Hand-over note after the visit to the customer's radio test hall.

The customer is a service company that maintains radio installations and builds its own field equipment. Nobody may enter the hall while the transmitters run, so every small antenna or bracket that must be moved stops a test. They want a teleoperated wheeled base with a robotic arm, and a stereo camera head that follows the operator's headset.

What it must do:

- Run indoors on dry, level, hard floors. It must turn on the spot and reach 0.5 m/s.
- Pass between racks: at most 500 mm wide, and 800 mm high with the arm folded. At most 18 kg, so that two people can lift it.
- Pick 0.3 kg off the floor 200 mm ahead of the body and hold it there steadily. Hold the same load straight out for a few seconds.
- Grip objects up to 80 mm across without scratching paint.
- Work 75° to either side without moving the wheels.
- Carry a 110 N test set on top of the body.
- Turn the head 80° each way, in pan and in tilt, at 200°/s. The lenses stay at least 500 mm above the floor.
- Run for a two-hour session, and the computer for three hours. The computer's supply must come out without tools.
- Have one latching stop that cuts wheels, arm and head together. Releasing it must not restart any motion. If the radio link fails, the wheels stop within 1 s.

What it must take, because their software is tied to it:

- Stereo camera, 124.5 x 30.5 x 26.5 mm, 63 g, USB.
- Computer, 105 x 105 x 65 mm, 0.66 kg, 19 V, 30 W, with M3 threads at 84 x 92 mm in its underside.

They will build one a year in their own workshop and repair it there with hand tools, so any damaged piece must be replaceable by itself.

---

**Load cases.** At the mass limit, with the test set on top, the floor carries 18 x 9.81 + 110 = 287 N. I estimate 0.3 kg for the upper arm, 0.4 kg for the forearm and 0.4 kg for the hand, plus the 0.3 kg payload. I count a fifth of a servo's stall torque as steady.

**1. Turning on the spot**

Two driven wheels, 152 mm high on a 390 mm track, with a caster in front and one behind. Car steering can't turn on the spot. Four fixed wheels can, but they scrub: with the axles as far apart as the track is wide, 0.6 x 287 / 2 = 86 N a side, or 6.6 N m at the wheel. The chosen motor gives 3.2 N m steadily. With casters, 5% rolling drag asks about 0.55 N m.

The worm gearmotors run at 95 rpm, which is 0.76 m/s without load, and the worm holds the rover without a brake. Each axle runs in a ball bearing in a milled block and in the gearbox's hub. The wheel load sits 30.5 mm outside the bearing: 143 N x 30.5 / 201 mm³ = 22 MPa in the 12.7 mm axle.

**2. Weight low, boards between two decks**

Two lead batteries, 5 kg together, lie on a shelf whose underside is 25 mm above the floor. Lighter cells would save mass that is useful here as ballast. With the arm straight ahead, it tips with 4.7 N m about the front caster's contact, 162 mm ahead. The other 15.5 kg hold with 15.5 x 9.81 x 0.162 = 25 N m. With the arm turned diagonally, the rover tips over the line from caster to wheel, 125 mm out, where they still hold with 19 N m.

The decks are 454 mm discs of 9.5 mm HDPE, on 127 mm posts. Aluminium sheet would be stiffer, but a loose wire under the open boards could short on it. The test set bends a 200 mm strip between posts 334 mm apart: 6 x (110 x 334 / 4) / (200 x 9.5²) = 3 MPa. It sags about 7 mm.

**3. An arm that works at the floor**

The turntable stands on the lower deck, 143 mm ahead of the wheels, below a bay in the upper deck. With the hand pointing down 200 mm ahead of the body, the shoulder holds 9.81 x (0.3 x 0.13 + 0.4 x 0.20 + 0.4 x 0.24 + 0.3 x 0.28) = 2.9 N m. One large servo gives 1.7 N m steadily, so two work side by side. Straight out, the sum is 9.81 x (0.3 x 0.15 + 0.4 x 0.29 + 0.4 x 0.45 + 0.3 x 0.54) = 4.9 N m.

| Axis | Needed at floor / straight out, N m | Steady / stall, N m |
|---|---|---|
| Turntable | friction and inertia only | 1.2 / 6 |
| Shoulder | 2.9 / 4.9 | 3.4 / 16.8 |
| Elbow | 0.8 / 2.4 | 1.7 / 8.4 |
| Forearm roll | under 0.3; 0.9 with the hand level to one side | 1.2 / 6 |
| Wrist pitch | 0.3 / 0.9 | 1.2 / 6 |
| Wrist roll | under 0.3 | 0.5 / 2.5 |

**4. Keeping the arm's moment off the turntable servo**

Bolted straight to a servo horn, the arm would put its whole tipping moment on the servo's small bearings. Instead, eighteen 4 mm balls run on a 100 mm circle between hardened steel rings. Four acetal guides reach over the disc's flange. They hold it down with about (4.9 - 19 N x 0.05) / 0.09 = 44 N. A steel dog floats in a window of the disc and passes on torque only. A shim under each guide sets the play. The upper ring is stuck round the disc's spigot with silicone, which a blade parts, so that ring and disc can be replaced singly.

**5. Links that bolt to servo faces**

Brackets of 1.5 and 2 mm 5052 sheet fit the servos' own hole patterns, and each can be replaced alone. Welded links would distort and be lost whole. At shoulder, elbow and wrist pitch, forked brackets take a horn on one side and an idler on the other.

The upper arm is a 25.4 mm square tube. Two 4 mm spring pins, 15 mm apart, take its bending at each end. At shoulder stall each wall sees 16.8 / 0.015 / 2 = 560 N, or 88 MPa on 4 x 1.6 mm. A spacer keeps the M4 clamp bolt from crushing the tube. Bonded, it would be lost with the tube, so it is turned 0.03 mm larger than its reamed holes, tapped in dry, and can be knocked out.

**6. Gripping without scratches**

Two small servos each swing an L-shaped finger about an axis parallel to its length. A single servo with linked jaws saves one drive but adds a linkage. The pads open to about 122 mm. At steady torque each presses with 0.3 / 0.046 = 6.5 N. With friction of 0.5 on both pads that holds 6.5 N, against a weight of 2.9 N. A 2 mm EPDM section stands proud along 62 mm of each gripping edge. It is held by contact adhesive for EPDM, so a worn pad peels off and the finger stays.

**7. Eyes above the hand**

A camera on the arm would swing the operator's view with every arm move. It therefore stands on two mast tubes and a boom, with its pan axis 176 mm ahead of the wheels. Two M4 bolts join the tubes and their ties, since rivets would have to be drilled out to change one piece. Each lock nut is turned an eighth past contact. That draws tie and wall in by 0.044 mm a side and bends the 2 mm tie to at most 12 x 70 000 x 0.044 x 2 / 22.2² = 150 MPa, below the 190 MPa at which 5052 yields, so these tubes need no spacer. Two hobby servos pan and tilt it. The printed PETG boom is ribbed. About 2.5 N at 136 mm gives 340 N mm / 248 mm³ = 1.4 MPa.

**8. Power, stop and cables**

Each battery has a 15 A fuse beside its tab. The latching motor switch drops one relay that feeds wheels, arm and head. The controller reads that rail and clears all commands when it falls.

Four fused strings feed the arm. Jumpers carry the current past the metal-geared servos, so that no servo plug takes more than 3 A. The arm's leads run in loops outside the joints and inside the girder. The computer has its own 19 V, 130 Wh power bank, in a sleeve held by four thumb screws.

**9. Making one a year**

No piece may need a mould or die.

- HDPE decks and shelf: routed from sheet.
- Brackets, base box, fingers: laser-cut, and bent where needed, with an inside radius of one thickness.
- Rims, rings, hubs, posts, axles, turntable disc: turned, with milled features where needed.
- Blocks, adapter plates, acetal guides, caster plates, housings and stems: milled.
- Girder and mast tubes: sawn and drilled, the girder also reamed for its spacers.
- Ball rings: laser-cut O1 steel, hardened and ground.
- Boom and head: printed PETG. Computer sleeve and cap: PA12 powder, which prints overhangs without supports.
- Bought: servos, gearmotors, bearings, tyres, batteries, power bank, small boards, fasteners.

**10. Assembly and service**

1. Screw posts, wheel drives and arm base to the lower deck.
2. Add battery fuse holders, casters, battery shelf and wheels.
3. Mount the boards, plug the leads onto the switches and fit the switch panel.
4. Build each shoulder whole and screw it on from under the disc, because no driver fits between the two. Set the disc on its balls, pick the shims and fit the guides.
5. Add the arm link by link.
6. Build mast and computer pack on the upper deck, screw it to the posts and add the head.
7. Lay the remaining cables and fit the fuses.

For service, the wheels come off with one screw each, and the shelf drops with four.

**11. Check against the brief**

- Width 454 mm, height 702 mm with the camera upright: met.
- Mass 16.7 kg, of which 16.3 kg are pieces and about 0.4 kg cables: not shown, since the rack, the springs and the stop's receiver aren't in it. They may weigh 1.3 kg together; their mass has to be worked out, and the whole weighed.
- 0.5 m/s: met, about 0.7 m/s under rolling drag. Turning on the spot: met.
- 0.3 kg at the floor: met on estimated masses, with about 13% in hand at the shoulder; to be tested.
- Straight out: met in torque, at 29% of stall. It exceeds the steady torque of shoulder and elbow, so the servos' heat over those few seconds has to be tested.
- 80 mm objects, no scratches: met.
- 75° to each side: met, ±90°; cable slack to be tested.
- Head ±90°, lenses at 583 mm or higher, the lowest when they look straight down: met. The 300°/s holds without load; to be tested.
- 110 N on top: met for strength, with 3 MPa against the 25 MPa or so at which HDPE yields, but missed for room. Computer and mast leave only a strip about 80 mm wide free on each side, so a wider test set has no flat seat. The deck will creep if it stays loaded. A rack over the computer, lifted off by hand, must carry the set, once the customer gives its footprint. It displaces the antennas and lifts the load about 120 mm, 98 mm to the computer's top and the rest for the rack and the fan's air, so the tipping has to be worked out.
- Computer: 130 / (30 + 4) = 3.8 h with its USB devices, which leaves a fifth for losses above the three hours: met. Two hours from 16 Ah for the drives: not shown. They allow 8 A on average at the very most, so the current of a session has to be worked out, then tested.
- Supply out without tools: met. The mast stands in the power bank's way, so the whole computer pack has to be lifted off first.
- One stop for all drives: missed. The latching switch cuts them together, but it is on the rover, so from outside the hall only a command can stop it. A latching button at the operator's desk must drop the same relay through its own radio link, and so must the loss of that link, to be tested beside running transmitters. Restart lock and the wheels' stop within 1 s of a lost link depend on software: to be tested.
- Camera and computer: met. The cradle clamps the camera's 30.5 mm height, the computer's seat is 105.6 mm wide with screws at 84 x 92 mm, and the bank gives 19 V x 4.7 A = 89 W.
- One a year: met. Pieces replaceable singly: met. The mast is bolted, the girder spacers knock out, and ball race and finger pads peel off.

Weak spots, all still open:

- The arm has no brakes, so it sinks when the stop is pressed. Springs at shoulder and elbow must carry about half of the straight-out moments, since stronger ones would throw a raised arm back; whether the gears hold the other half unpowered has to be measured.
- The wheels have no suspension, so a dip can unload the driven pair. The customer must say how uneven the hall's floor is; if the wheels can lose their grip there, a caster has to be sprung.
- Kerbs could overload the caster screws in the HDPE. If the customer has any on the rover's way, bolts through the deck must replace the screws.

The desk button, the springs and the rack aren't in the model below yet. It can't be released without them.

design.py (build123d, millimetres) builds the pieces and their assembly, and ends with product, the parts list, where each made piece names the folder of its shop programs. Its other words: bodies: what moves as one, the first standing still; joins: how the copies of a body hold; joints: a tree, each at 0 in the pose drawn; rolls: how it runs on the floor; cables: drawn only; order: each copy with the way it comes from, and how far; show: about six seconds of the product at work; along: threaded on before the wire is fixed; yearly: how many are made in a year; spec: the ratings, loads, sizes and flows of such a product; drives: what moves each axis; tools: tool points with their payload. Part 1 of 4:

FILE: design.py
import math
from collections import namedtuple
from contextlib import contextmanager

from build123d import *


# ---------------------------------------------------------------- pose, degrees
TURN, SHOULDER, ELBOW, FOREARM_ROLL, WRIST, WRIST_ROLL, FINGER = 0, 26, 130, 0, 30, 0, 42
PAN, TILT = 0, 75
CASTER_FRONT, CASTER_REAR = 0, -55  # swivel from trailing
PACK_SKEW = -7

# ---------------------------------------------------------------- screws
# Screws in metal threads are set with medium thread locker, which is neither a piece nor a join here
PITCH = {2: 0.4, 2.5: 0.45, 3: 0.5, 4: 0.7, 6: 1.0}
CORE = {2: 1.6, 2.5: 2.05, 3: 2.5, 4: 3.3, 6: 5.0}  # tap drills
CLEAR = {2: 2.3, 2.5: 2.8, 3: 3.4, 3.5: 3.8, 4: 4.5, 6: 6.6}
CAP_HEAD = {2: (3.8, 1.5), 2.5: (4.5, 2), 3: (5.5, 2.5), 3.5: (5.74, 2.78), 6: (10, 5)}  # ISO 4762, and ASME B18.3 for No. 6: diameter, key
BUTTON_HEAD = {2.5: (4.7, 1.4, 1.5), 3: (5.7, 1.65, 2), 4: (7.6, 2.2, 2.5), 6: (10.5, 3.3, 4)}  # ISO 7380: diameter, height, key
SUNK_HEAD = {3: (6.72, 2), 6: (13.44, 4)}  # ISO 10642: diameter, key
TAPPING_HEAD = {2.2: (4.2, 1.8), 2.9: (5.5, 2.4)}
PILOT = {2.2: 1.7, 2.9: 2.3, 3.5: 2.7}
NUT_AF, NUT_H, NUT_COLLAR_D, NUT_TOP = 7, 3.2, 6.6, 5  # ISO 10511 M4, with nylon insert
CLINCH_HOLE, CLINCH_D, CLINCH_H, CLINCH_SHANK = 4.2, 6.3, 1.5, 0.9
INSERT_D, INSERT_L, INSERT_HOLE_L = 4, 5, 7
WASHER_T = {3: 0.8, 4: 0.8, 6: 1.6}
DOWEL_D, DOWEL_L, DOWEL_EDGE = 3, 6, 0.3  # ISO 2338 m6
GROMMET_HOLE, GROMMET_D, GROMMET_BORE, GROMMET_LIP = 12, 16, 8, 2
THUMB_L, THUMB_HEAD, THUMB_DISC, THUMB_H, THUMB_COLLAR, THUMB_GROOVES = 16, 12, 2.5, 7.5, 6, 34  # DIN 464 M3
LEAD_IN, PILOT_PLAY = 0.5, 0.05

# ---------------------------------------------------------------- chassis
DECK_D, DECK_T = 454, 9.5
TYRE_D, TYRE_W, TRACK = 152.4, 32, 390
STRETCH = 0.97  # a tyre's bore, as a share of its seat
TREAD_R, TREAD_INSET, SIPES, SIPE_L, SIPE_W, SIPE_DEEP = 70, 3, 48, 6, 1, 0.8  # the tyre's shoulders and their notches
AXLE_Z = TYRE_D / 2
BLOCK_L, BLOCK_H, BLOCK_T, BLOCK_UP, BLOCK_Y = 63.5, 66.7, 19, 25.4, 159
BLOCK_PITCH, BLOCK_THREAD = 50.8, 13
UNDER_Z = AXLE_Z + BLOCK_UP
LOWER_Z = UNDER_Z + DECK_T
POST_D, POST_L, POST_X, POST_Y, POST_THREAD = 12.7, 127, 91, 167, 14
UPPER_Z = LOWER_Z + POST_L + DECK_T
WELL_L, WELL_Y, WELL_R = 164, 176, 6  # wheel wells
GEAR_SLOT_L, GEAR_SLOT_W, GEAR_SLOT_R, GEAR_SLOT_X, GEAR_SLOT_Y = 98, 32, 10, -23, 112
LEAD_HOLE_D, MOTOR_LEAD_X, MOTOR_LEAD_Y = 14, -98, 127
BATTERY_LEAD_X, BATTERY_LEAD_Y = -92, -58
REACH_D, REACH_Y = 30, 36  # fingers reach the turntable servo's plugs from under the deck
SENSOR_HOLE_D, SENSOR_PLACES = 4, ((-149, 90), (-113, 106))  # spare holes in the upper deck, on both sides
BAY_X, BAY_W, BAY_R, EAR_X = 68, 256, 6, 102  # the upper deck's bay for the arm
HANDLE_L, HANDLE_W, HANDLE_Y = 134, 32, 194
PORT_D, PORT_X, PORT_Y = 33, -6, 130
SHELF_L, SHELF_W, SHELF_NECK_W, SHELF_NECK_Y, SHELF_WIDE_Y, SHELF_R = 336.6, 177.8, 70, 133, 112, 32
SHELF_Z = UNDER_Z - BLOCK_H
BATTERY_L, BATTERY_W, BATTERY_H, BATTERY_GAP = 151, 94, 65, 2  # 12 V 8 Ah, lying flat
POLE_X, POLE_PITCH, POLE_RISE, POLE_L, POLE_W, POLE_T = 62, 45, 5, 9, 4.8, 0.8  # F1 tabs near one end of the case's 151 x 65 top
BATTERY_POST_D, BATTERY_POST_L, BATTERY_POST_X, BATTERY_POST_EDGE = 6.35, 15.9, -45, 0.3
SPARE_HOLE_PITCH, SPARE_HOLE_STEP = 8, 0.8  # staggered holes set the posts to the batteries' size
TAPE_L, TAPE_W, TAPE_T = 140, 25, 2.5  # foam, squeezed to 1.7 between battery and deck
FUSE_X, FUSE_Y, FUSE_L, FUSE_W, FUSE_H, FUSE_EAR_T, FUSE_PITCH, FUSE_LEAD_Y, FUSE_LEAD_Z = 75, 122, 26, 24, 17, 2, 34, 6, 12  # holders beside the batteries' tabs
FUSE_PILOT_L = 8

# ---------------------------------------------------------------- wheel drive; z runs outward along the axle
BEARING_ID, BEARING_OD, BEARING_W, BLOCK_BORE = 12.7, 28.575, 7.94, 25  # R8 ball bearing
BEARING_PRESS = 0.015  # N7 seats
BEARING_SEAT = BEARING_OD - BEARING_PRESS
BLOCK_IN, BLOCK_OUT = BLOCK_Y - BLOCK_T / 2, BLOCK_Y + BLOCK_T / 2
MOTOR_SCREWS = [(-24, -3), (24, -3), (0, -25)]
MOTOR_CBORE_D, MOTOR_CBORE_H = 11, 6.5
SPACER_D, SPACER_L = 12.7, 25.4
MOTOR_FACE = BLOCK_IN - SPACER_L
GEARBOX_D, GEARBOX_T, WORM_OFFSET, WORM_DIP, WORM_D = 62, 25, 27, 25, 22
GEARBOX_RIB, GEARBOX_RIBS, WORM_RIBS, WORM_SCREW = 2, 8, (-4, 18, 30), 8
CAN_D, CAN_FLATS, CAN_FROM, CAN_TO = 38, 26, 45, 108
HUB_D, HUB_L, HUB_DEEP, DRIVE_PIN_Z = 22, 9, 20, 4.5  # the gearbox's output
AXLE_FROM, AXLE_SLIP_D, AXLE_SEAT_D, AXLE_COLLAR_D, AXLE_CENTRE_D = 106, 12.66, 12.71, 16, 3
DRIVE_AF, DRIVE_R, DRIVE_PLAY, DRIVE_L, AXLE_THREAD = 10, 2.5, 0.1, 9.5, 13
DISC_D, DISC_T, DISC_HUB_D, DISC_HUB_L, DISC_Z = 33, 1.5, 21, 7, 134
DISC_SLOTS, DISC_SLOT_W, DISC_SLOT_FROM, DISC_SLOT_TO = 36, 1, 12.9, 14.6
ENCODER_SCREWS, ENCODER_THREAD = [(-13, 20.5), (13, 20.5)], 7
RIM_D, RIM_SEAT_D, RIM_W, RIM_FLANGE, RIM_EDGE = 96, 84, 26, 3, 1
RIM_OUT = 209
RIM_DISH_D, RIM_DISH_H, RIM_DISH_EDGE, RIM_LEDGE_D, RIM_WEB, RIM_BORE = 80, 4, 2, 74, 10, 70
RIM_HOLES, RIM_HOLE_D, RIM_HOLE_PCD, RIM_CLOCK = 6, 18, 51, 30
RING_T, RING_PCD, RING_THREAD, RING_SPIGOT, RING_BORE = 3, 77, 11, 2, 66
VALVE_ANGLE, VALVE_D, VALVE_CAP_D, VALVE_CAP_L, VALVE_Z = 150, 6, 8, 7, 6  # bent Schrader valve in one of the rim's windows
NOTCH_W, NOTCH_L, NOTCH_H = 8, 12, 10  # the valve's way through the rim
RIM_IN = RIM_OUT - RIM_W
WEB_IN = RIM_OUT - RIM_DISH_H - RIM_WEB

# ---------------------------------------------------------------- casters
CASTER_X, CASTER_TRAIL = 195, 33
CASTER_TYRE_D, CASTER_TYRE_W, CASTER_GAP = 76.2, 23, 8
CASTER_SCREW_D, CASTER_SCREW_L, CASTER_SCREW_PITCH = 3.5, 9.5, 0.794  # No. 6-32 x 3/8 inch
PLATE_T, PLATE_PCD, PLATE_R, PLATE_CBORE_D, PLATE_CBORE_H, PLATE_PILOT_L = 4.8, 42, 5.5, 6.2, 2.4, 7.7
BOSS_D, BOSS_H = 22, 6.5
Bush = namedtuple("Bush", "bore outside length flange wall")
SWIVEL_BUSH = Bush(12, 14, 7, 20, 1)  # steel-backed PTFE bush for an H7 bore and an f7 shaft, 10 kN at rest
ROLLER_BUSH = Bush(6, 8, 6, 12, 1)  # dry-running plastic bush for an H7 bore and an h9 shaft
HOUSING_W, HOUSING_TAIL, HOUSING_H, HOUSING_SLOT_X, HOUSING_EDGE = 22, 16, 14, 12, 0.5
HOUSING_Z = UNDER_Z - PLATE_T - BOSS_H - SWIVEL_BUSH.wall  # its top
SWIVEL_PIN_D, SWIVEL_HEAD_D, SWIVEL_HEAD_H, SWIVEL_END_PLAY = 11.97, 16, 3, 0.3
SWIVEL_DROP = HOUSING_H + SWIVEL_BUSH.wall + SWIVEL_END_PLAY  # from the housing's top to the pin's head
SWIVEL_PIN_L = UNDER_Z - HOUSING_Z + SWIVEL_DROP  # its tip stops on the deck, which sets the end play
STEM_T, STEM_W, STEM_EYE_D, STEM_PLAY = 6, 14, 16, 0.15
STEM_PINS = [(-16, -4), (-21.5, -10)]
STEM_DROP = HOUSING_Z - CASTER_TYRE_D / 2
CASTER_AXLE_D, CASTER_SEAT_D, STEM_EYE_BORE, CASTER_AXLE_THREAD = 5.97, 6.03, 6, 8.5
CASTER_HUB_D, CASTER_HUB_SEAT, CASTER_HUB_L, CASTER_HUB_FLANGE, CASTER_DISH_D, CASTER_DISH_H = 27, 22, 21, 2, 18, 4
CASTER_HOLES, CASTER_HOLE_D, CASTER_HOLE_PCD = 6, 2.5, 15
CASTER_END_PLAY = 0.2
CASTER_HUB_Y = STEM_T / 2 + CASTER_END_PLAY + ROLLER_BUSH.wall
CASTER_AXLE_END = CASTER_HUB_Y + CASTER_HUB_L - CASTER_DISH_H + ROLLER_BUSH.wall + CASTER_END_PLAY  # the end screw's washer seats here, and leaves the hub free

# ---------------------------------------------------------------- bus servos; the horn faces +z and the tail points along +x
Servo = namedtuple("Servo", "width nose tail depth tabs rows edge end horn boss pcd holes screw")
LARGE = Servo(40, 13, 52, 46, 39, (-8, 14, 36), 2.7, 11, 28, 10, 22, 8, 2.5)  # Dynamixel MX-106: tab holes at 22 pitch, 34.6 across
MEDIUM = Servo(40, 13, 48, 41, 34, (-8, 14, 36), 2.7, 11, 28, 10, 22, 8, 2.5)  # Dynamixel MX-64: the same holes
SMALL = Servo(36, 12, 39, 36, 29, (-6, 11, 28), 3, 8.5, 22, 8, 16, 8, 2.5)  # Dynamixel MX-28: 17 pitch, 30 across
LIGHT = Servo(32, 11.5, 38.5, 35, 32, (0, 8, 16, 24), 2.5, 8, 22, 8, 16, 4, 2)  # Dynamixel AX-12A: 8 pitch, 27 across
TAB_W, TAB_PLAY, HORN_GAP, HORN_T, HORN_BOSS_H, SERVO_SHAFT = 6, 0.3, 0.5, 3, 2, 8
HORN_SCREW = {22: 2.5, 16: 2}  # by the horn's hole circle
SOCKET_L, SOCKET_W, SOCKET_DEEP, SOCKET_BACK = 10, 5, 4, 12
BACK_SEAT_D, BACK_SEAT_Z, BACK_SEAT_THREAD = 10, 19, 6  # the AX-12A has no idler, but one M3 seat on its back, in line with the horn

# ---------------------------------------------------------------- arm
ARM_X = 143
THIN, THICK = 1.5, 2  # sheet; every bend has an inside radius of one thickness
FORK_PLAY = 0.2  # a bent U is this much wider than what slides into it
BOX_W, BOX_H, BOX_FOOT, BOX_FOOT_PITCH, BOX_BOLT_Y, BOX_HOLE_PITCH, BOX_RELIEF = 116, 41, 15, 38, 67, 29, 1
BALL_D, BALL_PCD, BALL_COUNT, BALL_HOLE, CAGE_T, CAGE_BORE = 4, 100, 18, 4.4, 3, 91
RACE_ID, RACE_OD, RACE_T, RACE_PLAY = 90, 108, 0.5, 0.2
RACE_SEAT_D, SPIGOT_H, DOWEL_PROUD = RACE_ID - RACE_PLAY, 0.8, 1.5  # a spigot under the disc centres the upper race, three dowels in the lid the lower one
BALL_STACK = BALL_D + 2 * RACE_T
TABLE_D, TABLE_T, TABLE_FLANGE_T, TABLE_SLOT_H, TABLE_SLOT_PLAY = 110, 6, 2, 1, 0.1
TABLE_RECESS_D, TABLE_RECESS_H = 34, 1  # keeps the disc off the horn
TABLE_Z, TABLE_FLOOR = LOWER_Z + BOX_H + BALL_STACK, TABLE_T - TABLE_SLOT_H
DOG_L, DOG_W, DOG_T, DOG_R, DOG_PLAY = 32, 22, 5, 4, 0.06  # floats in the disc's window, and passes on torque only
GUIDE_W, GUIDE_PLAY, GUIDE_ARC, GUIDE_SCREW, GUIDE_LIP_W, GUIDE_LIP_T, GUIDE_CBORE_D, GUIDE_CBORE_H = 9, 0.2, 30, 12, 4, 2.4, 6.2, 1.8
SHIM_W, SHIM_T = 8, 0.5  # each guide's shim is picked from 0.2 to 0.8 thick, to leave 0.1 to 0.3 under its lip
GUIDE_BORE, GUIDE_REBATE_H = TABLE_D / 2 + GUIDE_PLAY, BALL_STACK + TABLE_FLANGE_T + GUIDE_PLAY - SHIM_T
CAGE_D = TABLE_D - 2 * GUIDE_PLAY
GUIDE_R, GUIDE_H = GUIDE_BORE + GUIDE_W / 2, GUIDE_REBATE_H + GUIDE_LIP_T
TABLE_TOP_D = 2 * (GUIDE_BORE - GUIDE_LIP_W - GUIDE_PLAY)
ADAPTER_L, ADAPTER_W, ADAPTER_T, ADAPTER_R, ADAPTER_CBORE_D, ADAPTER_CBORE_H = 38, 48, 8, 3, 5, 4.5
FOOT_HOLES, GIRDER_HOLES, HINGE_HOLES = (28, 22), (14, 9), (18, 28)  # pitches of four M3 screws
FOOT_LIFT, FOOT_W = 5, 41  # the servo stands clear of the screw heads
SHOULDER_Y = 36
SHOULDER_Z = TABLE_Z + TABLE_FLOOR + ADAPTER_T + FOOT_LIFT + LARGE.tail
HINGE_H, HINGE_W, HINGE_PAST, HINGE_SLOT_L, HINGE_SLOT_W, HINGE_SLOT_Z = 32, 30, 4, 17, 5, 12
BRIDGE_L, BRIDGE_W, BRIDGE_T = 128, 34, 3
GIRDER_W, GIRDER_WALL, GIRDER_L, GIRDER_HOLE_PITCH, GIRDER_HOLE_COUNT = 25.4, 1.6, 120, 25.4, 4
GIRDER_LIFT, GIRDER_FOOT_H, GIRDER_FOOT_TOE, GIRDER_BOLT_Z = 4, 16, 24, 11
GIRDER_PIN_D, GIRDER_PIN_L, GIRDER_PIN_X = 4, 30, 7.5  # two spring pins at each end take the bending moment in shear
GIRDER_SPACER_D, GIRDER_SPACER_HOLE, GIRDER_SPACER_EDGE = 7.03, 7, 0.2  # tapped dry through both walls, which are reamed, and flush with them: keeps the bolt from crushing the tube
GIRDER_Z = HINGE_H + BRIDGE_T + GIRDER_LIFT
GIRDER_TOP = GIRDER_Z + GIRDER_L + GIRDER_LIFT
ELBOW_X = 33
ELBOW_Z = GIRDER_TOP + ADAPTER_T + FOOT_LIFT + LARGE.width / 2
ROLL_W, ROLL_H, ROLL_GAP, ROLL_NUT_Z, FRAME_W, FRAME_SLOT_X, FRAME_SLOT_W, FRAME_SHORT = 40, 34, 2.5, (13, 27), 36, 8, 3.6, 4
FOREARM_SERVO_Z, HAND_SERVO_Z = 41, 40  # from the hinge to the roll servo's back
COLLAR_L, WRIST_COLLAR_L, COLLAR_BORE, COLLAR_RECESS_H, PILOT_EDGE = 9.5, 10, 5, 2.5, 0.3
GRIP_PLATE_L, GRIP_PLATE_W, GRIP_PLATE_T, GRIP_CBORE_D, GRIP_CBORE_H, GRIP_HOLES = 34, 40, 6, 4.3, 3, (16, 28)
FINGER_Y, GRIP_FRAME_L, TIE_L, TIE_W = 23, 74, 26, 25
KNUCKLE_H, KNUCKLE_W, KNUCKLE_PAST, KNUCKLE_EYE, KNUCKLE_SLOT, FINGER_HOLES = 26.5, 24, 3.5, 8, (12, 4, 11), (12, 18)
FINGER_BUSH, FINGER_BUSH_PLAY, FINGER_BUSH_EDGE = Bush(3.2, 8, 5.5, 11, 1.5), 0.2, 0.2  # the rear cheek turns on it
FINGER_L, FINGER_W, FINGER_T, FINGER_ROOT, FINGER_HEEL, FINGER_KNEE = 115, 24, 3, 45, 5, 22
PAD_L, PAD_W, PAD_T = 62, 15, 2  # rubber U-section round the finger's gripping edge

# ---------------------------------------------------------------- mast and head
MAST_X, MAST_Y, MAST_W, MAST_WALL, MAST_L = 24, 24, 25.4, 1.6, 292
ANGLE_W, ANGLE_T, ANGLE_FOOT, ANGLE_H, ANGLE_FOOT_HOLE, ANGLE_HOLES = 22, 3, 23, 27, 15, (11, 21)
MAST_TIE_L, MAST_TIE_H, MAST_TIE_Z = 72, 24, 162
STRAP_W, STRAP_T, STRAP_ROOM, STRAP_Z = 19, 1, 8, (42, 212)
BOOM_Z = UPPER_Z + MAST_L
CAP_L, CAP_W, CAP_T, CAP_X, CAP_R = 58, 130, 5, MAST_X - 13, 4
BOOM_W, BOOM_RIB, BOOM_RIB_H = 25, 5, 11
BOOM_STRAP_X, BOOM_STRAP_W, BOOM_STRAP_ROOM = 115, 10, 5
HOBBY_L, HOBBY_W, HOBBY_EARS, HOBBY_EAR_T, HOBBY_PITCH, HOBBY_HOLE = 40.4, 20, 54.5, 2.5, (49.5, 10), 4.4  # standard hobby servo
HOBBY_UP, HOBBY_DOWN, HOBBY_AXIS, HOBBY_BOSS, HOBBY_BOSS_H, HOBBY_SPLINE = 10, 26.7, 10.1, 13, 1.6, 5.9
HOBBY_HORN_D, HOBBY_HORN_T, HOBBY_HORN_Z, HOBBY_HORN_PCD = 20, 3, 16.6, 14  # 25-tooth disc horn
HOBBY_MID = HOBBY_AXIS - HOBBY_L / 2
PRINT_PLAY = 0.3
PAN_X, PAN_HOLDER_L, PAN_HOLDER_H = 176, 59, 32
LEAD_Z, PLUG_WAY_W, PLUG_WAY_H = 4, 9, 6  # a head servo's lead leaves the case near its bottom
LEAD_GROOVE_W, LEAD_GROOVE_DEEP = 5, 3  # the pan servo's lead slides down it to the window
PAN_HORN_CLOCK = 25  # keeps the horn's screws away from the tilt servo's inserts
TILT_X, TILT_FLOOR, TILT_POST, TILT_WALL, TILT_CBORE_D, TILT_CBORE_H = 4, 5, 10, 8, 6.4, 2
TILT_Z = TILT_FLOOR + PRINT_PLAY + HOBBY_W / 2
YOKE_SPAN, YOKE_W, YOKE_T, YOKE_BRIDGE = 52, 24, 5, 6
PIVOT_D, PIVOT_L, PIVOT_THREAD, PIVOT_NECK_D, PIVOT_NECK, PIVOT_HEAD_D, PIVOT_HEAD_H = 4, 6, 7, 2.2, 1.5, 7, 3  # shoulder screw
CAMERA_L, CAMERA_H, CAMERA_T, CAMERA_DEEP, CAMERA_Z, LENS_D, LENS_PITCH = 124.5, 30.5, 13, 26.5, 80, 22, 63  # ZED Mini
LENS_RIM, CAMERA_PLUG, PLUG_TAIL_D, PLUG_TAIL_L = 4, (7, 12, 10), 5, 8
CRADLE_W, CRADLE_TOP, CRADLE_SCREW_Y, CRADLE_NIP = 36, 3, 11, 0.6
CRADLE_SLOT = CAMERA_T + 2 * PRINT_PLAY
CRADLE_SCREW_X = (YOKE_W + CRADLE_SLOT) / 4

# ---------------------------------------------------------------- computer and its power bank
SLEEVE_X, SLEEVE_L, SLEEVE_W, SLEEVE_H, SLEEVE_BACK = -150, 127, 160, 30, 3
LIP_L, LIP_SIDE, LIP_TOP = 3, 2, 1  # round the sleeve's mouth
PACK_L, PACK_W, PACK_T, PACK_R = 190, 150, 24, 11
PACK_WINDOW = (132, 15)
END_CAP_L, END_CAP_WALL = 9, 3
PEG_D, PEG_L, PEG_HEAD, PEG_Z, BAND_T = 5, 5, 8, 9, 2.2
SLEEVE_SCREWS = [(x, y) for x in (-30, 48) for y in (-76, 76)]  # thumb screws free the pack, and with it the bank, without a tool
HANK_AT, HANK_WAY, HANK_D, HANK_STRAP_W = (-120, -37, -8), (0.6, -0.15, -0.8), 10, 16  # spare length of the computer's lead
COMPUTER_W, COMPUTER_H, COMPUTER_COVER, COMPUTER_Y, COMPUTER_SCREWS = 105, 65, 37, 4, (84, 92)  # Jetson AGX Xavier kit
BARREL_D, BARREL_PIN, BARREL_BODY_D, BARREL_L, PLUG_GRIP = 5.5, 8, 8, 36, 0.04  # DC plug 5.5 x 2.5
BANK_SOCKET_Y, COMPUTER_SOCKET_Y, COMPUTER_SOCKET_Z, COMPUTER_RECESS = -42, 10, 22, 3
HEADER_L, HEADER_W, HEADER_H, HEADER_Y, HEADER_Z = 22, 5, 3, -32, 33
SEAT_H, SEAT_WALL, SEAT_WALL_H, SEAT_CORNER, BUTTRESS_W, BUTTRESS_H = 3, 4, 16, 14, 11, 12
WINDOW_H, WINDOW_L, SIDE_WINDOW_L, SIDE_WINDOW_X, WINDOW_FRAME, WINDOW_SINK, WALL_HOLE_D, WALL_HOLE_AT = 7, 24, 6, 34, 2.5, 0.8, 2.5, (21, 3)  # in the seat's wall
ANTENNA_X, ANTENNA_Y, ANTENNA_L, ANTENNA_D, ANTENNA_TIP = (-19, -4), 66, 158, 13, 7.5
ANTENNA_PAD_L, ANTENNA_PAD_W, ANTENNA_PAD_H, ANTENNA_PANEL_T = 34, 18, 13, 2
JACK_D, JACK_PITCH, JACK_L, JACK_AF, JACK_HEX_H, JACK_TAIL_D, JACK_TAIL_L = 6.35, 0.706, 11, 8, 2, 4, 4  # SMA bulkhead jack, 1/4-36
JACK_Z, ANTENNA_THREAD = SLEEVE_H + ANTENNA_PAD_H - ANTENNA_PANEL_T, JACK_L - ANTENNA_PANEL_T - JACK_HEX_H + 1

# ---------------------------------------------------------------- boards
BOARD_T, POWER_BOW = 1.6, 13
TERMINAL_X, TERMINAL_Z = 31, 6  # green terminals and plugs along the power board's front edge
TERMINALS = {"right battery": -66, "left battery": -54.5, "wheels": -43, "head": 62}
STRINGS = {"shoulders": -18.5, "elbow": 0, "hand": 18.5, "turntable": 46.5}  # a fuse and a keyed plug for each string of servos
POWER_PROP_Y, DATA_AT, SWITCH_PLUG_X = 33, (20, 33), -42
DRIVER_TERMINALS = {"right": -18, "supply": 0, "left": 18}  # along the motor board's rear edge
POWER_X, POWER_L, POWER_W, POWER_LIFT, POWER_HOLES = -153, 74, 150, 15, [(x, y) for x in (-31, 13) for y in (-69, 69)]
SWITCH_PLATE_L, SWITCH_PLATE_T, SWITCH_LIFT, SWITCH_X, SWITCH_Y, SWITCH_TAB, SWITCH_CUT = 55, 3, 30, -24, 22, 7, (19.4, 13)
SWITCH_POST_Y, SWITCH_RELIEF_D, SWITCH_RELIEF_IN = 7, 2, 0.6  # a post beside each switch takes a jab down to the deck; round reliefs keep the cut-outs from cracking
FUSE_BAY_X, FUSE_BAY_W = 4, 124  # the plate leaves the blade fuses free
DRIVER_AT, DRIVER_L, DRIVER_W, DRIVER_HOLES, BOARD_LIFT = (-12, -38), 80, 72, (70, 62), 8
CONTROLLER_AT, CONTROLLER_L, CONTROLLER_W, CONTROLLER_HOLES = (-5, 48), 102, 77, (92, 67)
BUS_AT, BUS_L, BUS_W, BUS_HOLES, BUS_PITCH = (98, 120), 30, 48, (22, 40), 10.5
HUB_AT, USB_HUB_L, USB_HUB_W, USB_HUB_H, USB_HUB_PITCH = (58, -52), 40, 66, 22, 76

LOW = (Align.CENTER, Align.CENTER, Align.MIN)
HIGH = (Align.CENTER, Align.CENTER, Align.MAX)
UP = (Align.CENTER, Align.MIN)
SIDES = (-1, 1)


# ================================================================ patterns and sections
def grid(a, b):
    return [(i * a / 2, j * b / 2) for i in SIDES for j in SIDES]


def ring(pcd, count, start=0):
    return [polar(pcd / 2, start + 360 * k / count) for k in range(count)]


def polar(r, angle):
    return (r * math.cos(math.radians(angle)), r * math.sin(math.radians(angle)))


def shifted(points, by):
    return [(x + by[0], y + by[1]) for x, y in points]


def on(frame, points, z=0):
    return [frame * Pos(x, y, z) for x, y in points]


def facing(origin, z, x=None):
    return Plane(origin, x_dir=x, z_dir=z).location


def drilled(d, depth):
    """A blind hole with the drill's point, at the current locations."""
    Cylinder(d / 2, depth, align=HIGH, mode=Mode.SUBTRACT)
    with Locations((0, 0, -depth)):
        Cone(0, d / 2, 0.3 * d, align=HIGH, mode=Mode.SUBTRACT)


def tap_drill_depth(m, depth):
    return depth + 3 * PITCH[m]


def tapped(m, depth):
    """A blind thread and its tap drill, at the current locations."""
    Cylinder(m / 2, depth, align=HIGH, mode=Mode.SUBTRACT)
    drilled(CORE[m], tap_drill_depth(m, depth))


def half_section(*points):
    """The section of a round piece as (radius, z)."""
    with BuildSketch(Plane.XZ) as section:
        with BuildLine():
            Polyline(*points, close=True)
        make_face()
    return section.sketch


def channel_section(span, t, height):
    """Sheet bent to a U: the base's outside lies on z = 0, and the cheeks stand span apart along y."""
    with BuildSketch(Plane.YZ) as section:
        with Locations((0, height)):
            RectangleRounded(span + 2 * t, 2 * height, 2 * t)
            RectangleRounded(span, 2 * (height - t), t, mode=Mode.SUBTRACT)
            Rectangle(2 * span, height, align=UP, mode=Mode.SUBTRACT)
    return section.sketch


def horn_z(servo):
    return servo.depth / 2 + HORN_GAP + HORN_T


def side_tabs(servo, rows):
    return [(x, s * (servo.width / 2 - servo.edge)) for x in rows for s in SIDES]


def end_tabs(servo):
    return [(servo.tail - servo.edge, s * servo.end) for s in SIDES]


def cheek_face(width, t):
    """From the middle of what a bent U takes to the outside of a cheek."""
    return (width + FORK_PLAY) / 2 + t


def crown_w(servo):
    """Width of the raised middle of the case, between the tabs."""
    return servo.width - 2 * TAB_W


def fork_holes(servo):
    """The horn's holes on the tail's half, which a forked cheek takes."""
    return [polar(servo.pcd / 2, 360 * k / servo.holes - 90) for k in range(servo.holes // 2 + 1)]


def foot_tabs(servo):
    return side_tabs(servo, servo.rows[-1:]) + end_tabs(servo)


POSTS = grid(2 * POST_X, 2 * POST_Y)
BLOCK_SCREWS = grid(BLOCK_PITCH, 2 * BLOCK_Y)
BOX_BOLTS = [(k * BOX_FOOT_PITCH, s * BOX_BOLT_Y) for k in (-1, 0, 1) for s in SIDES]
CASTER_SCREWS = ring(PLATE_PCD, 3, 180)  # two lead, and share the prying of a bump
CASTER_PILOTS = [(s * (CASTER_X + x), y) for s in SIDES for x, y in CASTER_SCREWS]
HUB_SCREWS = shifted([(0, s * USB_HUB_PITCH / 2) for s in SIDES], HUB_AT)
FUSE_EARS = [(0, s * FUSE_PITCH / 2) for s in SIDES]
FUSE_SCREWS = [p for s in SIDES for p in shifted(FUSE_EARS, (FUSE_X, s * FUSE_Y))]
STANDOFFS = shifted(grid(*DRIVER_HOLES), DRIVER_AT) + shifted(grid(*CONTROLLER_HOLES), CONTROLLER_AT) + shifted(grid(*BUS_HOLES), BUS_AT)
POWER_PROPS = [(TERMINAL_X + 1, s * POWER_PROP_Y) for s in SIDES]  # posts between the terminals
PANEL_POSTS = POWER_HOLES + [(SWITCH_X, s * SWITCH_POST_Y) for s in SIDES]
POWER_STANDOFFS = shifted(PANEL_POSTS + POWER_PROPS, (POWER_X, 0))
LEAD_HOLES = [(MOTOR_LEAD_X, s * MOTOR_LEAD_Y) for s in SIDES] + [(BATTERY_LEAD_X, BATTERY_LEAD_Y)]
REACH_HOLES = [(ARM_X - MEDIUM.tail + SOCKET_BACK, s * REACH_Y) for s in SIDES]
SENSOR_HOLES = [(x, s * y) for x, y in SENSOR_PLACES for s in SIDES]
MAST_BOLTS = [p for s in SIDES for p in ((MAST_X, s * (MAST_Y + MAST_W / 2 + ANGLE_FOOT_HOLE)), (MAST_X - MAST_W / 2 - ANGLE_FOOT_HOLE, s * MAST_Y))]
PACK = Pos(SLEEVE_X, 0, UPPER_Z) * Rot(0, 0, PACK_SKEW)
SLEEVE_BOLTS = [(round(p.position.X, 1), round(p.position.Y, 1)) for p in on(PACK, SLEEVE_SCREWS)]
BATTERY_Y = (BATTERY_W + BATTERY_GAP) / 2
POST_OFF = BATTERY_POST_D / 2 + 0.1
END_POSTS = grid(BATTERY_L + 2 * POST_OFF, 2 * BATTERY_Y)
SIDE_POSTS = [(BATTERY_POST_X, s * (BATTERY_Y + BATTERY_W / 2 + POST_OFF)) for s in SIDES]
SHELF_HOLES = (END_POSTS + SIDE_POSTS
               + [(x + k * SPARE_HOLE_STEP, y + k * SPARE_HOLE_PITCH) for x, y in END_POSTS if x > 0 for k in (-2, -1, 1, 2)]
               + [(x + k * SPARE_HOLE_PITCH, y + math.copysign(k * SPARE_HOLE_STEP, y)) for x, y in SIDE_POSTS for k in (1, 2, 3, 4)])
BALLS, RACE_DOWELS = ring(BALL_PCD, BALL_COUNT), ring(RACE_SEAT_D - DOWEL_D, 3)
GUIDE_SCREWS = [polar(GUIDE_R, s * GUIDE_SCREW) for s in SIDES]
GUIDE_ANGLES = (45, 135, 225, 315)
TURN_TABS = side_tabs(MEDIUM, MEDIUM.rows[::2])
HOBBY_HOLES = shifted(grid(*HOBBY_PITCH), (HOBBY_MID, 0))


# ================================================================ chassis
def make_lower_deck():
    with BuildPart() as deck:
        with BuildSketch():
            Circle(DECK_D / 2)
            with Locations(*[(0, s * (WELL_Y + DECK_D / 4)) for s in SIDES]):
                RectangleRounded(WELL_L, DECK_D / 2, WELL_R, mode=Mode.SUBTRACT)
            with Locations(*[(GEAR_SLOT_X, s * GEAR_SLOT_Y) for s in SIDES]):
                RectangleRounded(GEAR_SLOT_L, GEAR_SLOT_W, GEAR_SLOT_R, mode=Mode.SUBTRACT)
        extrude(amount=-DECK_T)
        with Locations(*LEAD_HOLES):
            Hole(LEAD_HOLE_D / 2)
        with Locations(*REACH_HOLES):
            Hole(REACH_D / 2)
        with Locations(*POSTS):
            Hole(CLEAR[6] / 2)
        with Locations(*BLOCK_SCREWS):
            CounterSinkHole(CLEAR[6] / 2, SUNK_HEAD[6][0] / 2, counter_sink_angle=90)
        with Locations(*shifted(BOX_BOLTS, (ARM_X, 0))):
            Hole(CLEAR[4] / 2)
        with Locations(*STANDOFFS, *POWER_STANDOFFS):  # M3
            Hole(3 / 2)
        with Locations(*HUB_SCREWS):
            Hole(PILOT[2.9] / 2)
        with Locations(*[facing((x, y, -DECK_T), (0, 0, -1)) for x, y in CASTER_PILOTS]):
            drilled(PILOT[CASTER_SCREW_D], PLATE_PILOT_L)
        with Locations(*[facing((x, y, -DECK_T), (0, 0, -1)) for x, y in FUSE_SCREWS]):
            drilled(PILOT[2.9], FUSE_PILOT_L)
    return deck.part


def make_upper_deck():
    with BuildPart() as deck:
        with BuildSketch():
            Circle(DECK_D / 2)
            with Locations((EAR_X + DECK_D / 2, 0)):
                Rectangle(DECK_D, DECK_D, mode=Mode.SUBTRACT)
            with Locations((BAY_X + DECK_D / 2, 0)):
                RectangleRounded(DECK_D, BAY_W, BAY_R, mode=Mode.SUBTRACT)
            with Locations(*[(0, s * HANDLE_Y) for s in SIDES]):  # handles: two arcs with round tips
                add(handle_outline(), mode=Mode.SUBTRACT)
        extrude(amount=-DECK_T)
        with Locations(*[(PORT_X, s * PORT_Y) for s in SIDES]):
            Hole(PORT_D / 2)
        with Locations(*POSTS):
            CounterSinkHole(CLEAR[6] / 2, SUNK_HEAD[6][0] / 2, counter_sink_angle=90)
        with Locations(*MAST_BOLTS):
            Hole(CLEAR[4] / 2)
        with Locations(*SENSOR_HOLES):
            Hole(SENSOR_HOLE_D / 2)
        with Locations(*SLEEVE_BOLTS):
            Hole(CLEAR[3] / 2)
    return deck.part


def handle_outline():
    tip = HANDLE_L / 2 + 2 * BAY_R
    with BuildSketch() as handle:
        with BuildLine():
            for s in SIDES:
                ThreePointArc((-tip, 0), (0, s * HANDLE_W / 2), (tip, 0))
        make_face()
        fillet(handle.vertices(), BAY_R)
    return handle.sketch


def make_battery_shelf():
    quarter = [(SHELF_NECK_W / 2, SHELF_L / 2), (SHELF_NECK_W / 2, SHELF_NECK_Y), (SHELF_W / 2, SHELF_WIDE_Y)]
    half = quarter + [(x, -y) for x, y in reversed(quarter)]
    with BuildPart() as shelf:
        with BuildSketch() as outline:
            Polygon(*reversed(half + [(-x, -y) for x, y in half]), align=None)
            fillet([v for v in outline.vertices() if abs(v.Y) < SHELF_NECK_Y + 1], SHELF_R)
            fillet([v for v in outline.vertices() if abs(v.Y) > SHELF_L / 2 - 1], 3)
        extrude(amount=-DECK_T)
        with Locations(*BLOCK_SCREWS):
            CounterSinkHole(CLEAR[6] / 2, SUNK_HEAD[6][0] / 2, counter_sink_angle=90)
        with Locations(*SHELF_HOLES):
            Hole(CLEAR[3] / 2)
    return shelf.part


def make_deck_post():
    with BuildPart() as post:
        Cylinder(POST_D / 2, POST_L, align=LOW)
        chamfer(post.edges().filter_by(GeomType.CIRCLE), LEAD_IN)
        with Locations(Pos(0, 0, POST_L), Rot(180, 0, 0)):
            tapped(6, POST_THREAD)
    return post.part


def sleeve(d, length, bore, edge=LEAD_IN):
    with BuildPart() as part:
        Cylinder(d / 2, length, align=LOW)
        chamfer(part.edges().filter_by(GeomType.CIRCLE), edge)
        Hole(bore / 2)
    return part.part


def make_battery_post():  # tapped M3 right through
    return sleeve(BATTERY_POST_D, BATTERY_POST_L, 3, BATTERY_POST_EDGE)


# ================================================================ wheel drive
def make_bearing_block():  # its outer face lies on z = 0
    with BuildPart() as block:
        with Locations((0, BLOCK_UP - BLOCK_H / 2)):
            Box(BLOCK_L, BLOCK_H, BLOCK_T, align=HIGH)
        fillet(block.edges().filter_by(Axis.Z), 1.5)
        CounterBoreHole(BLOCK_BORE / 2, BEARING_SEAT / 2, BEARING_W)
        CounterSinkHole(BLOCK_BORE / 2, BEARING_SEAT / 2 + LEAD_IN, counter_sink_angle=90)
        with Locations(*MOTOR_SCREWS):
            CounterBoreHole(CLEAR[6] / 2, MOTOR_CBORE_D / 2, MOTOR_CBORE_H)
        with Locations(*[facing((x, y, -BLOCK_T), (0, 0, -1)) for x, y in ENCODER_SCREWS]):
            tapped(3, ENCODER_THREAD)
        with Locations(*[facing(at, out) for at, out in BLOCK_TAPS]):
            tapped(6, BLOCK_THREAD)
    return block.part


BLOCK_TAPS = [((s * BLOCK_PITCH / 2, y, -BLOCK_T / 2), (0, way, 0)) for s in SIDES for y, way in ((BLOCK_UP, 1), (BLOCK_UP - BLOCK_H, -1))]


def make_motor_spacer():
    return sleeve(SPACER_D, SPACER_L, CLEAR[6])


AXLE_SEAT, AXLE_COLLAR, AXLE_DRIVE = BLOCK_OUT - BEARING_W - AXLE_FROM, BLOCK_OUT - AXLE_FROM, WEB_IN - AXLE_FROM
AXLE_L, AXLE_PIN = AXLE_DRIVE + DRIVE_L, MOTOR_FACE + DRIVE_PIN_Z - AXLE_FROM


def make_axle():
    slip, seat, collar = AXLE_SLIP_D / 2, AXLE_SEAT_D / 2, AXLE_COLLAR_D / 2
    with BuildPart() as axle:
        revolve(half_section((0, AXLE_CENTRE_D / 2), (AXLE_CENTRE_D / 2, 0), (slip - LEAD_IN, 0), (slip, LEAD_IN), (slip, AXLE_SEAT - 1), (seat, AXLE_SEAT), (seat, AXLE_COLLAR),
                             (collar, AXLE_COLLAR), (collar, AXLE_DRIVE), (0, AXLE_DRIVE)), Axis.Z)
        with BuildSketch(Plane.XY.offset(AXLE_DRIVE)):  # square drive for the rim
            RectangleRounded(DRIVE_AF - DRIVE_PLAY, DRIVE_AF - DRIVE_PLAY, DRIVE_R)
        extrude(amount=DRIVE_L)
        chamfer(axle.faces().sort_by(Axis.Z)[-1].edges(), LEAD_IN)
        with Locations((0, 0, AXLE_L)):
            tapped(6, AXLE_THREAD)
        with Locations(facing((0, 0, AXLE_PIN), (0, 1, 0))):
            Hole(3 / 2)
    return axle.part


def make_encoder_disc():
    with BuildPart() as disc:
        Cylinder(DISC_HUB_D / 2, DISC_HUB_L, align=LOW)
        with BuildSketch(Plane.XY.offset(DISC_HUB_L)):
            Circle(DISC_D / 2)
            with PolarLocations((DISC_SLOT_FROM + DISC_SLOT_TO) / 2, DISC_SLOTS):
                SlotCenterToCenter(DISC_SLOT_TO - DISC_SLOT_FROM, DISC_SLOT_W, mode=Mode.SUBTRACT)
        extrude(amount=DISC_T)
        Hole(BEARING_ID / 2)
        with Locations(facing((0, DISC_HUB_D / 2, DISC_HUB_L / 2), (0, 1, 0))):  # M2 set screw
            Hole(2 / 2, DISC_HUB_D / 2 - 2)
    return disc.part


def make_rim():  # its outer face lies on z = 0
    rim_r, seat, bore, dish, ledge = RIM_D / 2, RIM_SEAT_D / 2, RIM_BORE / 2, RIM_DISH_D / 2, RIM_LEDGE_D / 2
    web = -RIM_DISH_H - RIM_WEB
    with BuildPart() as rim:
        revolve(half_section((0, web), (bore, web), (bore, LEAD_IN - RIM_W), (bore + LEAD_IN, -RIM_W), (seat - RIM_EDGE, -RIM_W), (seat, RIM_EDGE - RIM_W),
                             (seat, -RIM_FLANGE), (rim_r, -RIM_FLANGE), (rim_r, -RIM_EDGE), (rim_r - RIM_EDGE, 0), (dish + RIM_DISH_EDGE, 0), (dish, -RIM_DISH_EDGE),
                             (ledge, -RIM_DISH_EDGE), (ledge - RIM_DISH_EDGE, -RIM_DISH_H), (0, -RIM_DISH_H)), Axis.Z)
        with Locations(*ring(RIM_HOLE_PCD, RIM_HOLES, RIM_CLOCK)):
            Hole(RIM_HOLE_D / 2)
        with BuildSketch():  # square drive
            RectangleRounded(DRIVE_AF, DRIVE_AF, DRIVE_R)
        extrude(amount=-RIM_W, mode=Mode.SUBTRACT)
        with BuildSketch(Plane.XY.offset(-RIM_W)):
            add(valve_notch())
        extrude(amount=NOTCH_H, mode=Mode.SUBTRACT)
        with Locations(*[facing((x, y, -RIM_W), (0, 0, -1)) for x, y in RING_SCREWS]):
            tapped(3, RING_THREAD)
    return rim.part


def valve_notch():
    with BuildSketch() as notch:
        with PolarLocations((RIM_BORE + RIM_SEAT_D) / 4, 1, VALVE_ANGLE):
            SlotCenterToCenter(NOTCH_L, NOTCH_W)
    return notch.sketch


RING_SCREWS = ring(RING_PCD, RIM_HOLES, RIM_CLOCK + 30)
RING_SPIGOT_D = RIM_BORE - 0.1


def make_rim_ring():
    rim_r, spigot, bore = RIM_D / 2, RING_SPIGOT_D / 2, RING_BORE / 2
    with BuildPart() as rim_ring:
        revolve(half_section((bore, 0), (rim_r - RIM_EDGE, 0), (rim_r, RIM_EDGE), (rim_r, RING_T), (spigot, RING_T), (spigot, RING_T + RING_SPIGOT - LEAD_IN),
                             (spigot - LEAD_IN, RING_T + RING_SPIGOT), (bore, RING_T + RING_SPIGOT)), Axis.Z)
        with Locations(*[facing((x, y, 0), (0, 0, -1)) for x, y in RING_SCREWS]):
            CounterSinkHole(CLEAR[3] / 2, SUNK_HEAD[3][0] / 2, counter_sink_angle=90)
    return rim_ring.part


# ================================================================ casters
def make_caster_plate():
    with BuildPart() as plate:
        with BuildSketch() as outline:
            RegularPolygon(PLATE_PCD / 2 + 2 * PLATE_R, 3, rotation=180)
            fillet(outline.vertices(), PLATE_R)
        extrude(amount=PLATE_T)
        Cylinder(BOSS_D / 2, PLATE_T + BOSS_H, align=LOW)
        Hole(SWIVEL_BUSH.bore / 2)
        with Locations(*[(x, y, PLATE_T) for x, y in CASTER_SCREWS]):
            CounterBoreHole(CLEAR[CASTER_SCREW_D] / 2, PLATE_CBORE_D / 2, PLATE_CBORE_H)
        with Locations(facing((BOSS_D / 2, 0, PLATE_T + BOSS_H / 2), (1, 0, 0))):  # M4 set screw
            Hole(4 / 2, BOSS_D / 2 - 1)
    return plate.part

def make_swivel_pin():
    pin_r, head = SWIVEL_PIN_D / 2, SWIVEL_HEAD_D / 2
    with BuildPart() as pin:
        revolve(half_section((0, -SWIVEL_HEAD_H), (head, -SWIVEL_HEAD_H), (head, 0), (pin_r, 0), (pin_r, SWIVEL_PIN_L - LEAD_IN),
                             (pin_r - LEAD_IN, SWIVEL_PIN_L), (0, SWIVEL_PIN_L)), Axis.Z)
    return pin.part


def make_swivel_housing():
    bore = SWIVEL_BUSH.outside / 2
    with BuildPart() as housing:
        with BuildSketch():
            with Locations((-HOUSING_TAIL / 2, 0)):
                SlotCenterToCenter(HOUSING_TAIL, HOUSING_W)
        extrude(amount=-HOUSING_H)
        chamfer(housing.edges().filter_by(Plane.XY), HOUSING_EDGE)
        with BuildSketch():  # takes the stem
            with Locations((-HOUSING_SLOT_X - HOUSING_W / 2, 0)):
                SlotCenterToCenter(HOUSING_W, STEM_T + STEM_PLAY)
        extrude(amount=-HOUSING_H, mode=Mode.SUBTRACT)
        with Locations(Pos(), facing((0, 0, -HOUSING_H), (0, 0, -1))):  # one H7 bore, with a bush in each end
            CounterSinkHole(bore, bore + SWIVEL_BUSH.wall, counter_sink_angle=90)
        with Locations(*[facing((x, 0, z), (0, 1, 0)) for x, z in STEM_PINS]):
            Hole(3 / 2)
    return housing.part


def make_caster_stem():
    front, eye = -HOUSING_SLOT_X, (-CASTER_TRAIL, -STEM_DROP)
    with BuildPart() as stem:
        with BuildSketch() as outline:
            Polygon((front, 0), (front - STEM_W, 0), (eye[0] - STEM_W / 2, eye[1]), (eye[0] + STEM_W / 2, eye[1]), (front, -HOUSING_H), align=None)
            with Locations(eye):
                Circle(STEM_EYE_D / 2)
            fillet([v for v in outline.vertices() if eye[1] + 1 < v.Y < -1], 4)
        extrude(amount=STEM_T)
        with Locations(eye):
            Hole(STEM_EYE_BORE / 2)
        with Locations(*STEM_PINS):
            Hole(3 / 2)
    return stem.part


def make_caster_axle():
    run, seat = CASTER_AXLE_D / 2, CASTER_SEAT_D / 2
    half = [(seat, STEM_T / 2), (run, STEM_T / 2 + CASTER_END_PLAY), (run, CASTER_AXLE_END - PILOT_EDGE), (run - PILOT_EDGE, CASTER_AXLE_END), (0, CASTER_AXLE_END)]
    with BuildPart() as axle:
        revolve(half_section(*[(r, -z) for r, z in reversed(half)], *half), Axis.Z)
        with Locations(*[facing((0, 0, s * CASTER_AXLE_END), (0, 0, s)) for s in SIDES]):
            tapped(3, CASTER_AXLE_THREAD)
    return axle.part


CASTER_HUB_HOLES = ring(CASTER_HOLE_PCD, CASTER_HOLES)


def make_caster_hub():
    bore, seat, flange, dish, top = ROLLER_BUSH.outside / 2, CASTER_HUB_SEAT / 2, CASTER_HUB_D / 2, CASTER_DISH_D / 2, CASTER_HUB_L
    with BuildPart() as hub:
        revolve(half_section((bore, 0), (seat - RIM_EDGE, 0), (seat, RIM_EDGE), (seat, top - CASTER_HUB_FLANGE), (flange, top - CASTER_HUB_FLANGE), (flange, top - LEAD_IN),
                             (flange - LEAD_IN, top), (dish + RIM_EDGE, top), (dish, top - RIM_EDGE), (dish, top - CASTER_DISH_H), (bore, top - CASTER_DISH_H)), Axis.Z)
        chamfer(hub.edges().filter_by(GeomType.CIRCLE).group_by(SortBy.RADIUS)[0], PILOT_EDGE)
        with Locations(*CASTER_HUB_HOLES):
            Hole(CASTER_HOLE_D / 2)
    return hub.part


# ================================================================ arm
def make_base_box():  # the lid's top lies on z = 0
    half, t = BOX_W / 2, THICK
    wall = BOX_W - 4 * t - 2 * BOX_RELIEF
    with BuildPart() as box:
        with BuildSketch(Plane.YZ) as hat:  # lid, sides and feet
            inside = [(half + BOX_FOOT, -BOX_H), (half - t, -BOX_H), (half - t, -t)]
            outside = [(half, 0), (half, t - BOX_H), (half + BOX_FOOT, t - BOX_H)]
            Polygon(*reversed(outside + inside), *[(-y, z) for y, z in outside + inside], align=None)
            for radius, corners in ((t, (inside[2], outside[1])), (2 * t, (inside[1], outside[0]))):
                fillet([v for v in hat.vertices() if (round(abs(v.X), 3), round(v.Y, 3)) in corners], radius)
        extrude(amount=wall / 2, both=True)
        with Locations(Rot(180, 0, 90)):  # lid, front and back
            add(extrude(channel_section(BOX_W - 2 * t, t, BOX_H - LEAD_IN), amount=wall / 2, both=True, mode=Mode.PRIVATE))
        with Locations(*[facing(at, out) for k in (-1, 0, 1) for at, out in (((k * BOX_HOLE_PITCH, 0, -BOX_H / 2), (0, 1, 0)), ((0, k * BOX_HOLE_PITCH, -BOX_H / 2), (1, 0, 0)))]):
            Hole(GROMMET_HOLE / 2)
        with BuildSketch():  # the servo's crown rises through the lid
            front, back = MEDIUM.horn / 2 + LEAD_IN, TAB_W - TAB_PLAY - MEDIUM.tail
            with Locations(((front + back) / 2, 0)):
                RectangleRounded(front - back, crown_w(MEDIUM) + 2 * TAB_PLAY, 1)
            with Locations(*[(-x, y) for x, y in TURN_TABS]):
                Circle(CLEAR[2.5] / 2)
            with PolarLocations(0, 4, GUIDE_ANGLES[0]):
                with Locations(*GUIDE_SCREWS):
                    Circle(CLINCH_HOLE / 2)
            with Locations(*RACE_DOWELS):  # reamed
                Circle(DOWEL_D / 2)
        extrude(amount=-t, mode=Mode.SUBTRACT)
        with Locations(*BOX_BOLTS):
            Hole(CLEAR[4] / 2)
    return box.part


def make_ball_race():
    return bearing_ring(RACE_ID, RACE_OD, RACE_T)


def make_ball_cage():
    with BuildPart() as cage:
        add(bearing_ring(CAGE_BORE, CAGE_D, CAGE_T))
        with Locations(*BALLS):
            Hole(BALL_HOLE / 2)
    return cage.part


def make_cage_guide():  # four of these keep the cage in the middle, and their lips hold the disc down against the arm's tipping moment
    with BuildPart() as guide:
        with BuildSketch():
            SlotArc(CenterArc((0, 0), GUIDE_R - GUIDE_LIP_W / 2, -GUIDE_ARC / 2, GUIDE_ARC, mode=Mode.PRIVATE), GUIDE_W + GUIDE_LIP_W)
        extrude(amount=GUIDE_H)
        Cylinder(GUIDE_BORE, GUIDE_REBATE_H, align=LOW, mode=Mode.SUBTRACT)
        with Locations(*[(x, y, GUIDE_H) for x, y in GUIDE_SCREWS]):
            CounterBoreHole(CLEAR[3] / 2, GUIDE_CBORE_D / 2, GUIDE_CBORE_H)
    return guide.part


def make_guide_shim():
    with BuildPart() as shim:
        with BuildSketch():
            SlotArc(CenterArc((0, 0), GUIDE_R, -GUIDE_ARC / 2, GUIDE_ARC, mode=Mode.PRIVATE), SHIM_W)
        extrude(amount=SHIM_T)
        with Locations(*GUIDE_SCREWS):
            Hole(CLEAR[3] / 2)
    return shim.part


HORN_FOUR, DOG_SCREWS = ring(MEDIUM.pcd, 4), ring(MEDIUM.pcd, 4, 45)
TABLE_SCREWS = [p for s in SIDES for p in shifted(grid(*GIRDER_HOLES), (0, s * SHOULDER_Y))]


def make_turntable_disc():
    flange, top, recess, spigot = TABLE_D / 2, TABLE_TOP_D / 2, TABLE_RECESS_D / 2, RACE_SEAT_D / 2
    with BuildPart() as disc:
        revolve(half_section((0, TABLE_RECESS_H), (recess, TABLE_RECESS_H), (recess, -SPIGOT_H), (spigot - PILOT_EDGE, -SPIGOT_H), (spigot, PILOT_EDGE - SPIGOT_H), (spigot, 0),
                             (flange, 0), (flange, TABLE_FLANGE_T - PILOT_EDGE), (flange - PILOT_EDGE, TABLE_FLANGE_T),
                             (top, TABLE_FLANGE_T), (top, TABLE_T - LEAD_IN), (top - LEAD_IN, TABLE_T), (0, TABLE_T)), Axis.Z)
        with Locations((0, 0, TABLE_FLOOR)):  # one slot lines up both shoulder plates
            Box(ADAPTER_L + TABLE_SLOT_PLAY, TABLE_D, TABLE_SLOT_H, align=LOW, mode=Mode.SUBTRACT)
        with BuildSketch():
            RectangleRounded(DOG_L, DOG_W, DOG_R)
        extrude(amount=TABLE_T, both=True, mode=Mode.SUBTRACT)
        with Locations(*TABLE_SCREWS):
            Hole(CLEAR[3] / 2)
    return disc.part


def make_drive_dog():
    with BuildPart() as dog:
        with BuildSketch():
            RectangleRounded(DOG_L - DOG_PLAY, DOG_W - DOG_PLAY, DOG_R)
        extrude(amount=DOG_T)
        chamfer(dog.edges().group_by(Axis.Z)[-1], LEAD_IN)
        Hole(MEDIUM.boss / 2)  # Dynamixel horn: 10 boss, 22 circle
        with Locations(*DOG_SCREWS):
            Hole(CLEAR[2.5] / 2)
    return dog.part


def make_adapter_plate():
    with BuildPart() as plate:
        with BuildSketch():
            RectangleRounded(ADAPTER_L, ADAPTER_W, ADAPTER_R)
        extrude(amount=ADAPTER_T)
        Hole(MEDIUM.boss / 2)  # Dynamixel horn: 10 boss, 22 circle
        with Locations(*[(x, y, ADAPTER_T) for x, y in HORN_FOUR]):
            CounterBoreHole(CLEAR[2.5] / 2, ADAPTER_CBORE_D / 2, ADAPTER_CBORE_H)
        with Locations(*grid(*FOOT_HOLES), *grid(*GIRDER_HOLES)):  # M3
            Hole(3 / 2)
    return plate.part


def servo_foot(servo):
    axis = FOOT_LIFT + servo.tail
    height = axis - servo.rows[-1] + servo.edge + LEAD_IN
    with BuildPart() as foot:
        extrude(channel_section(servo.tabs + FORK_PLAY, THIN, height), amount=FOOT_W / 2, both=True)
        with BuildSketch(Plane.XZ):
            with Locations((0, FOOT_LIFT + TAB_W)):  # clears the crown of the case
                RectangleRounded(crown_w(servo) + 2 * TAB_PLAY, height, 1, align=UP)
            with Locations(*[(y, axis - x) for x, y in foot_tabs(servo)]):
                Circle(CLEAR[2.5] / 2)
        extrude(amount=servo.tabs, both=True, mode=Mode.SUBTRACT)
        with Locations(*grid(*FOOT_HOLES)):
            Hole(CLEAR[3] / 2)
    return foot.part


def make_shoulder_foot():
    return servo_foot(LARGE)


def make_wrist_foot():
    return servo_foot(MEDIUM)


def forked_cheek(servo, axis, width, past, window):
    """A cheek that takes half of a horn, and seats on its boss."""
    with BuildSketch(Plane.XZ) as cheek:
        Rectangle(width, axis + past, align=UP)
        fillet(cheek.vertices().group_by(Axis.Y)[-1], past - 1)
        with Locations((0, axis + past)):
            SlotCenterToCenter(2 * past, servo.boss + FORK_PLAY, rotation=90, mode=Mode.SUBTRACT)
        with Locations(*[(y, axis - x) for x, y in fork_holes(servo)]):
            Circle(CLEAR[HORN_SCREW[servo.pcd]] / 2, mode=Mode.SUBTRACT)
        with Locations((0, window[2])):
            RectangleRounded(window[0], window[1], 1.5, mode=Mode.SUBTRACT)
    return cheek.sketch


def fork(servo, hole_d):
    """A hinge bracket with a forked cheek for the horn, and another for the idler."""
    cheek = forked_cheek(servo, HINGE_H, HINGE_W, HINGE_PAST, (HINGE_SLOT_L, HINGE_SLOT_W, HINGE_SLOT_Z))
    with BuildPart() as bracket:
        extrude(channel_section(2 * horn_z(servo) + FORK_PLAY, THICK, HINGE_H + HINGE_PAST), amount=HINGE_W / 2, both=True)
        extrude(cheek, amount=servo.depth, both=True, mode=Mode.INTERSECT)
        with Locations(*grid(*HINGE_HOLES)):
            Hole(hole_d / 2)
    return bracket.part


def make_shoulder_bracket():
    return fork(LARGE, CLINCH_HOLE)


def make_forearm_hinge_bracket():
    return fork(LARGE, CLEAR[3])


def make_wrist_hinge_bracket():
    return fork(MEDIUM, CLEAR[3])
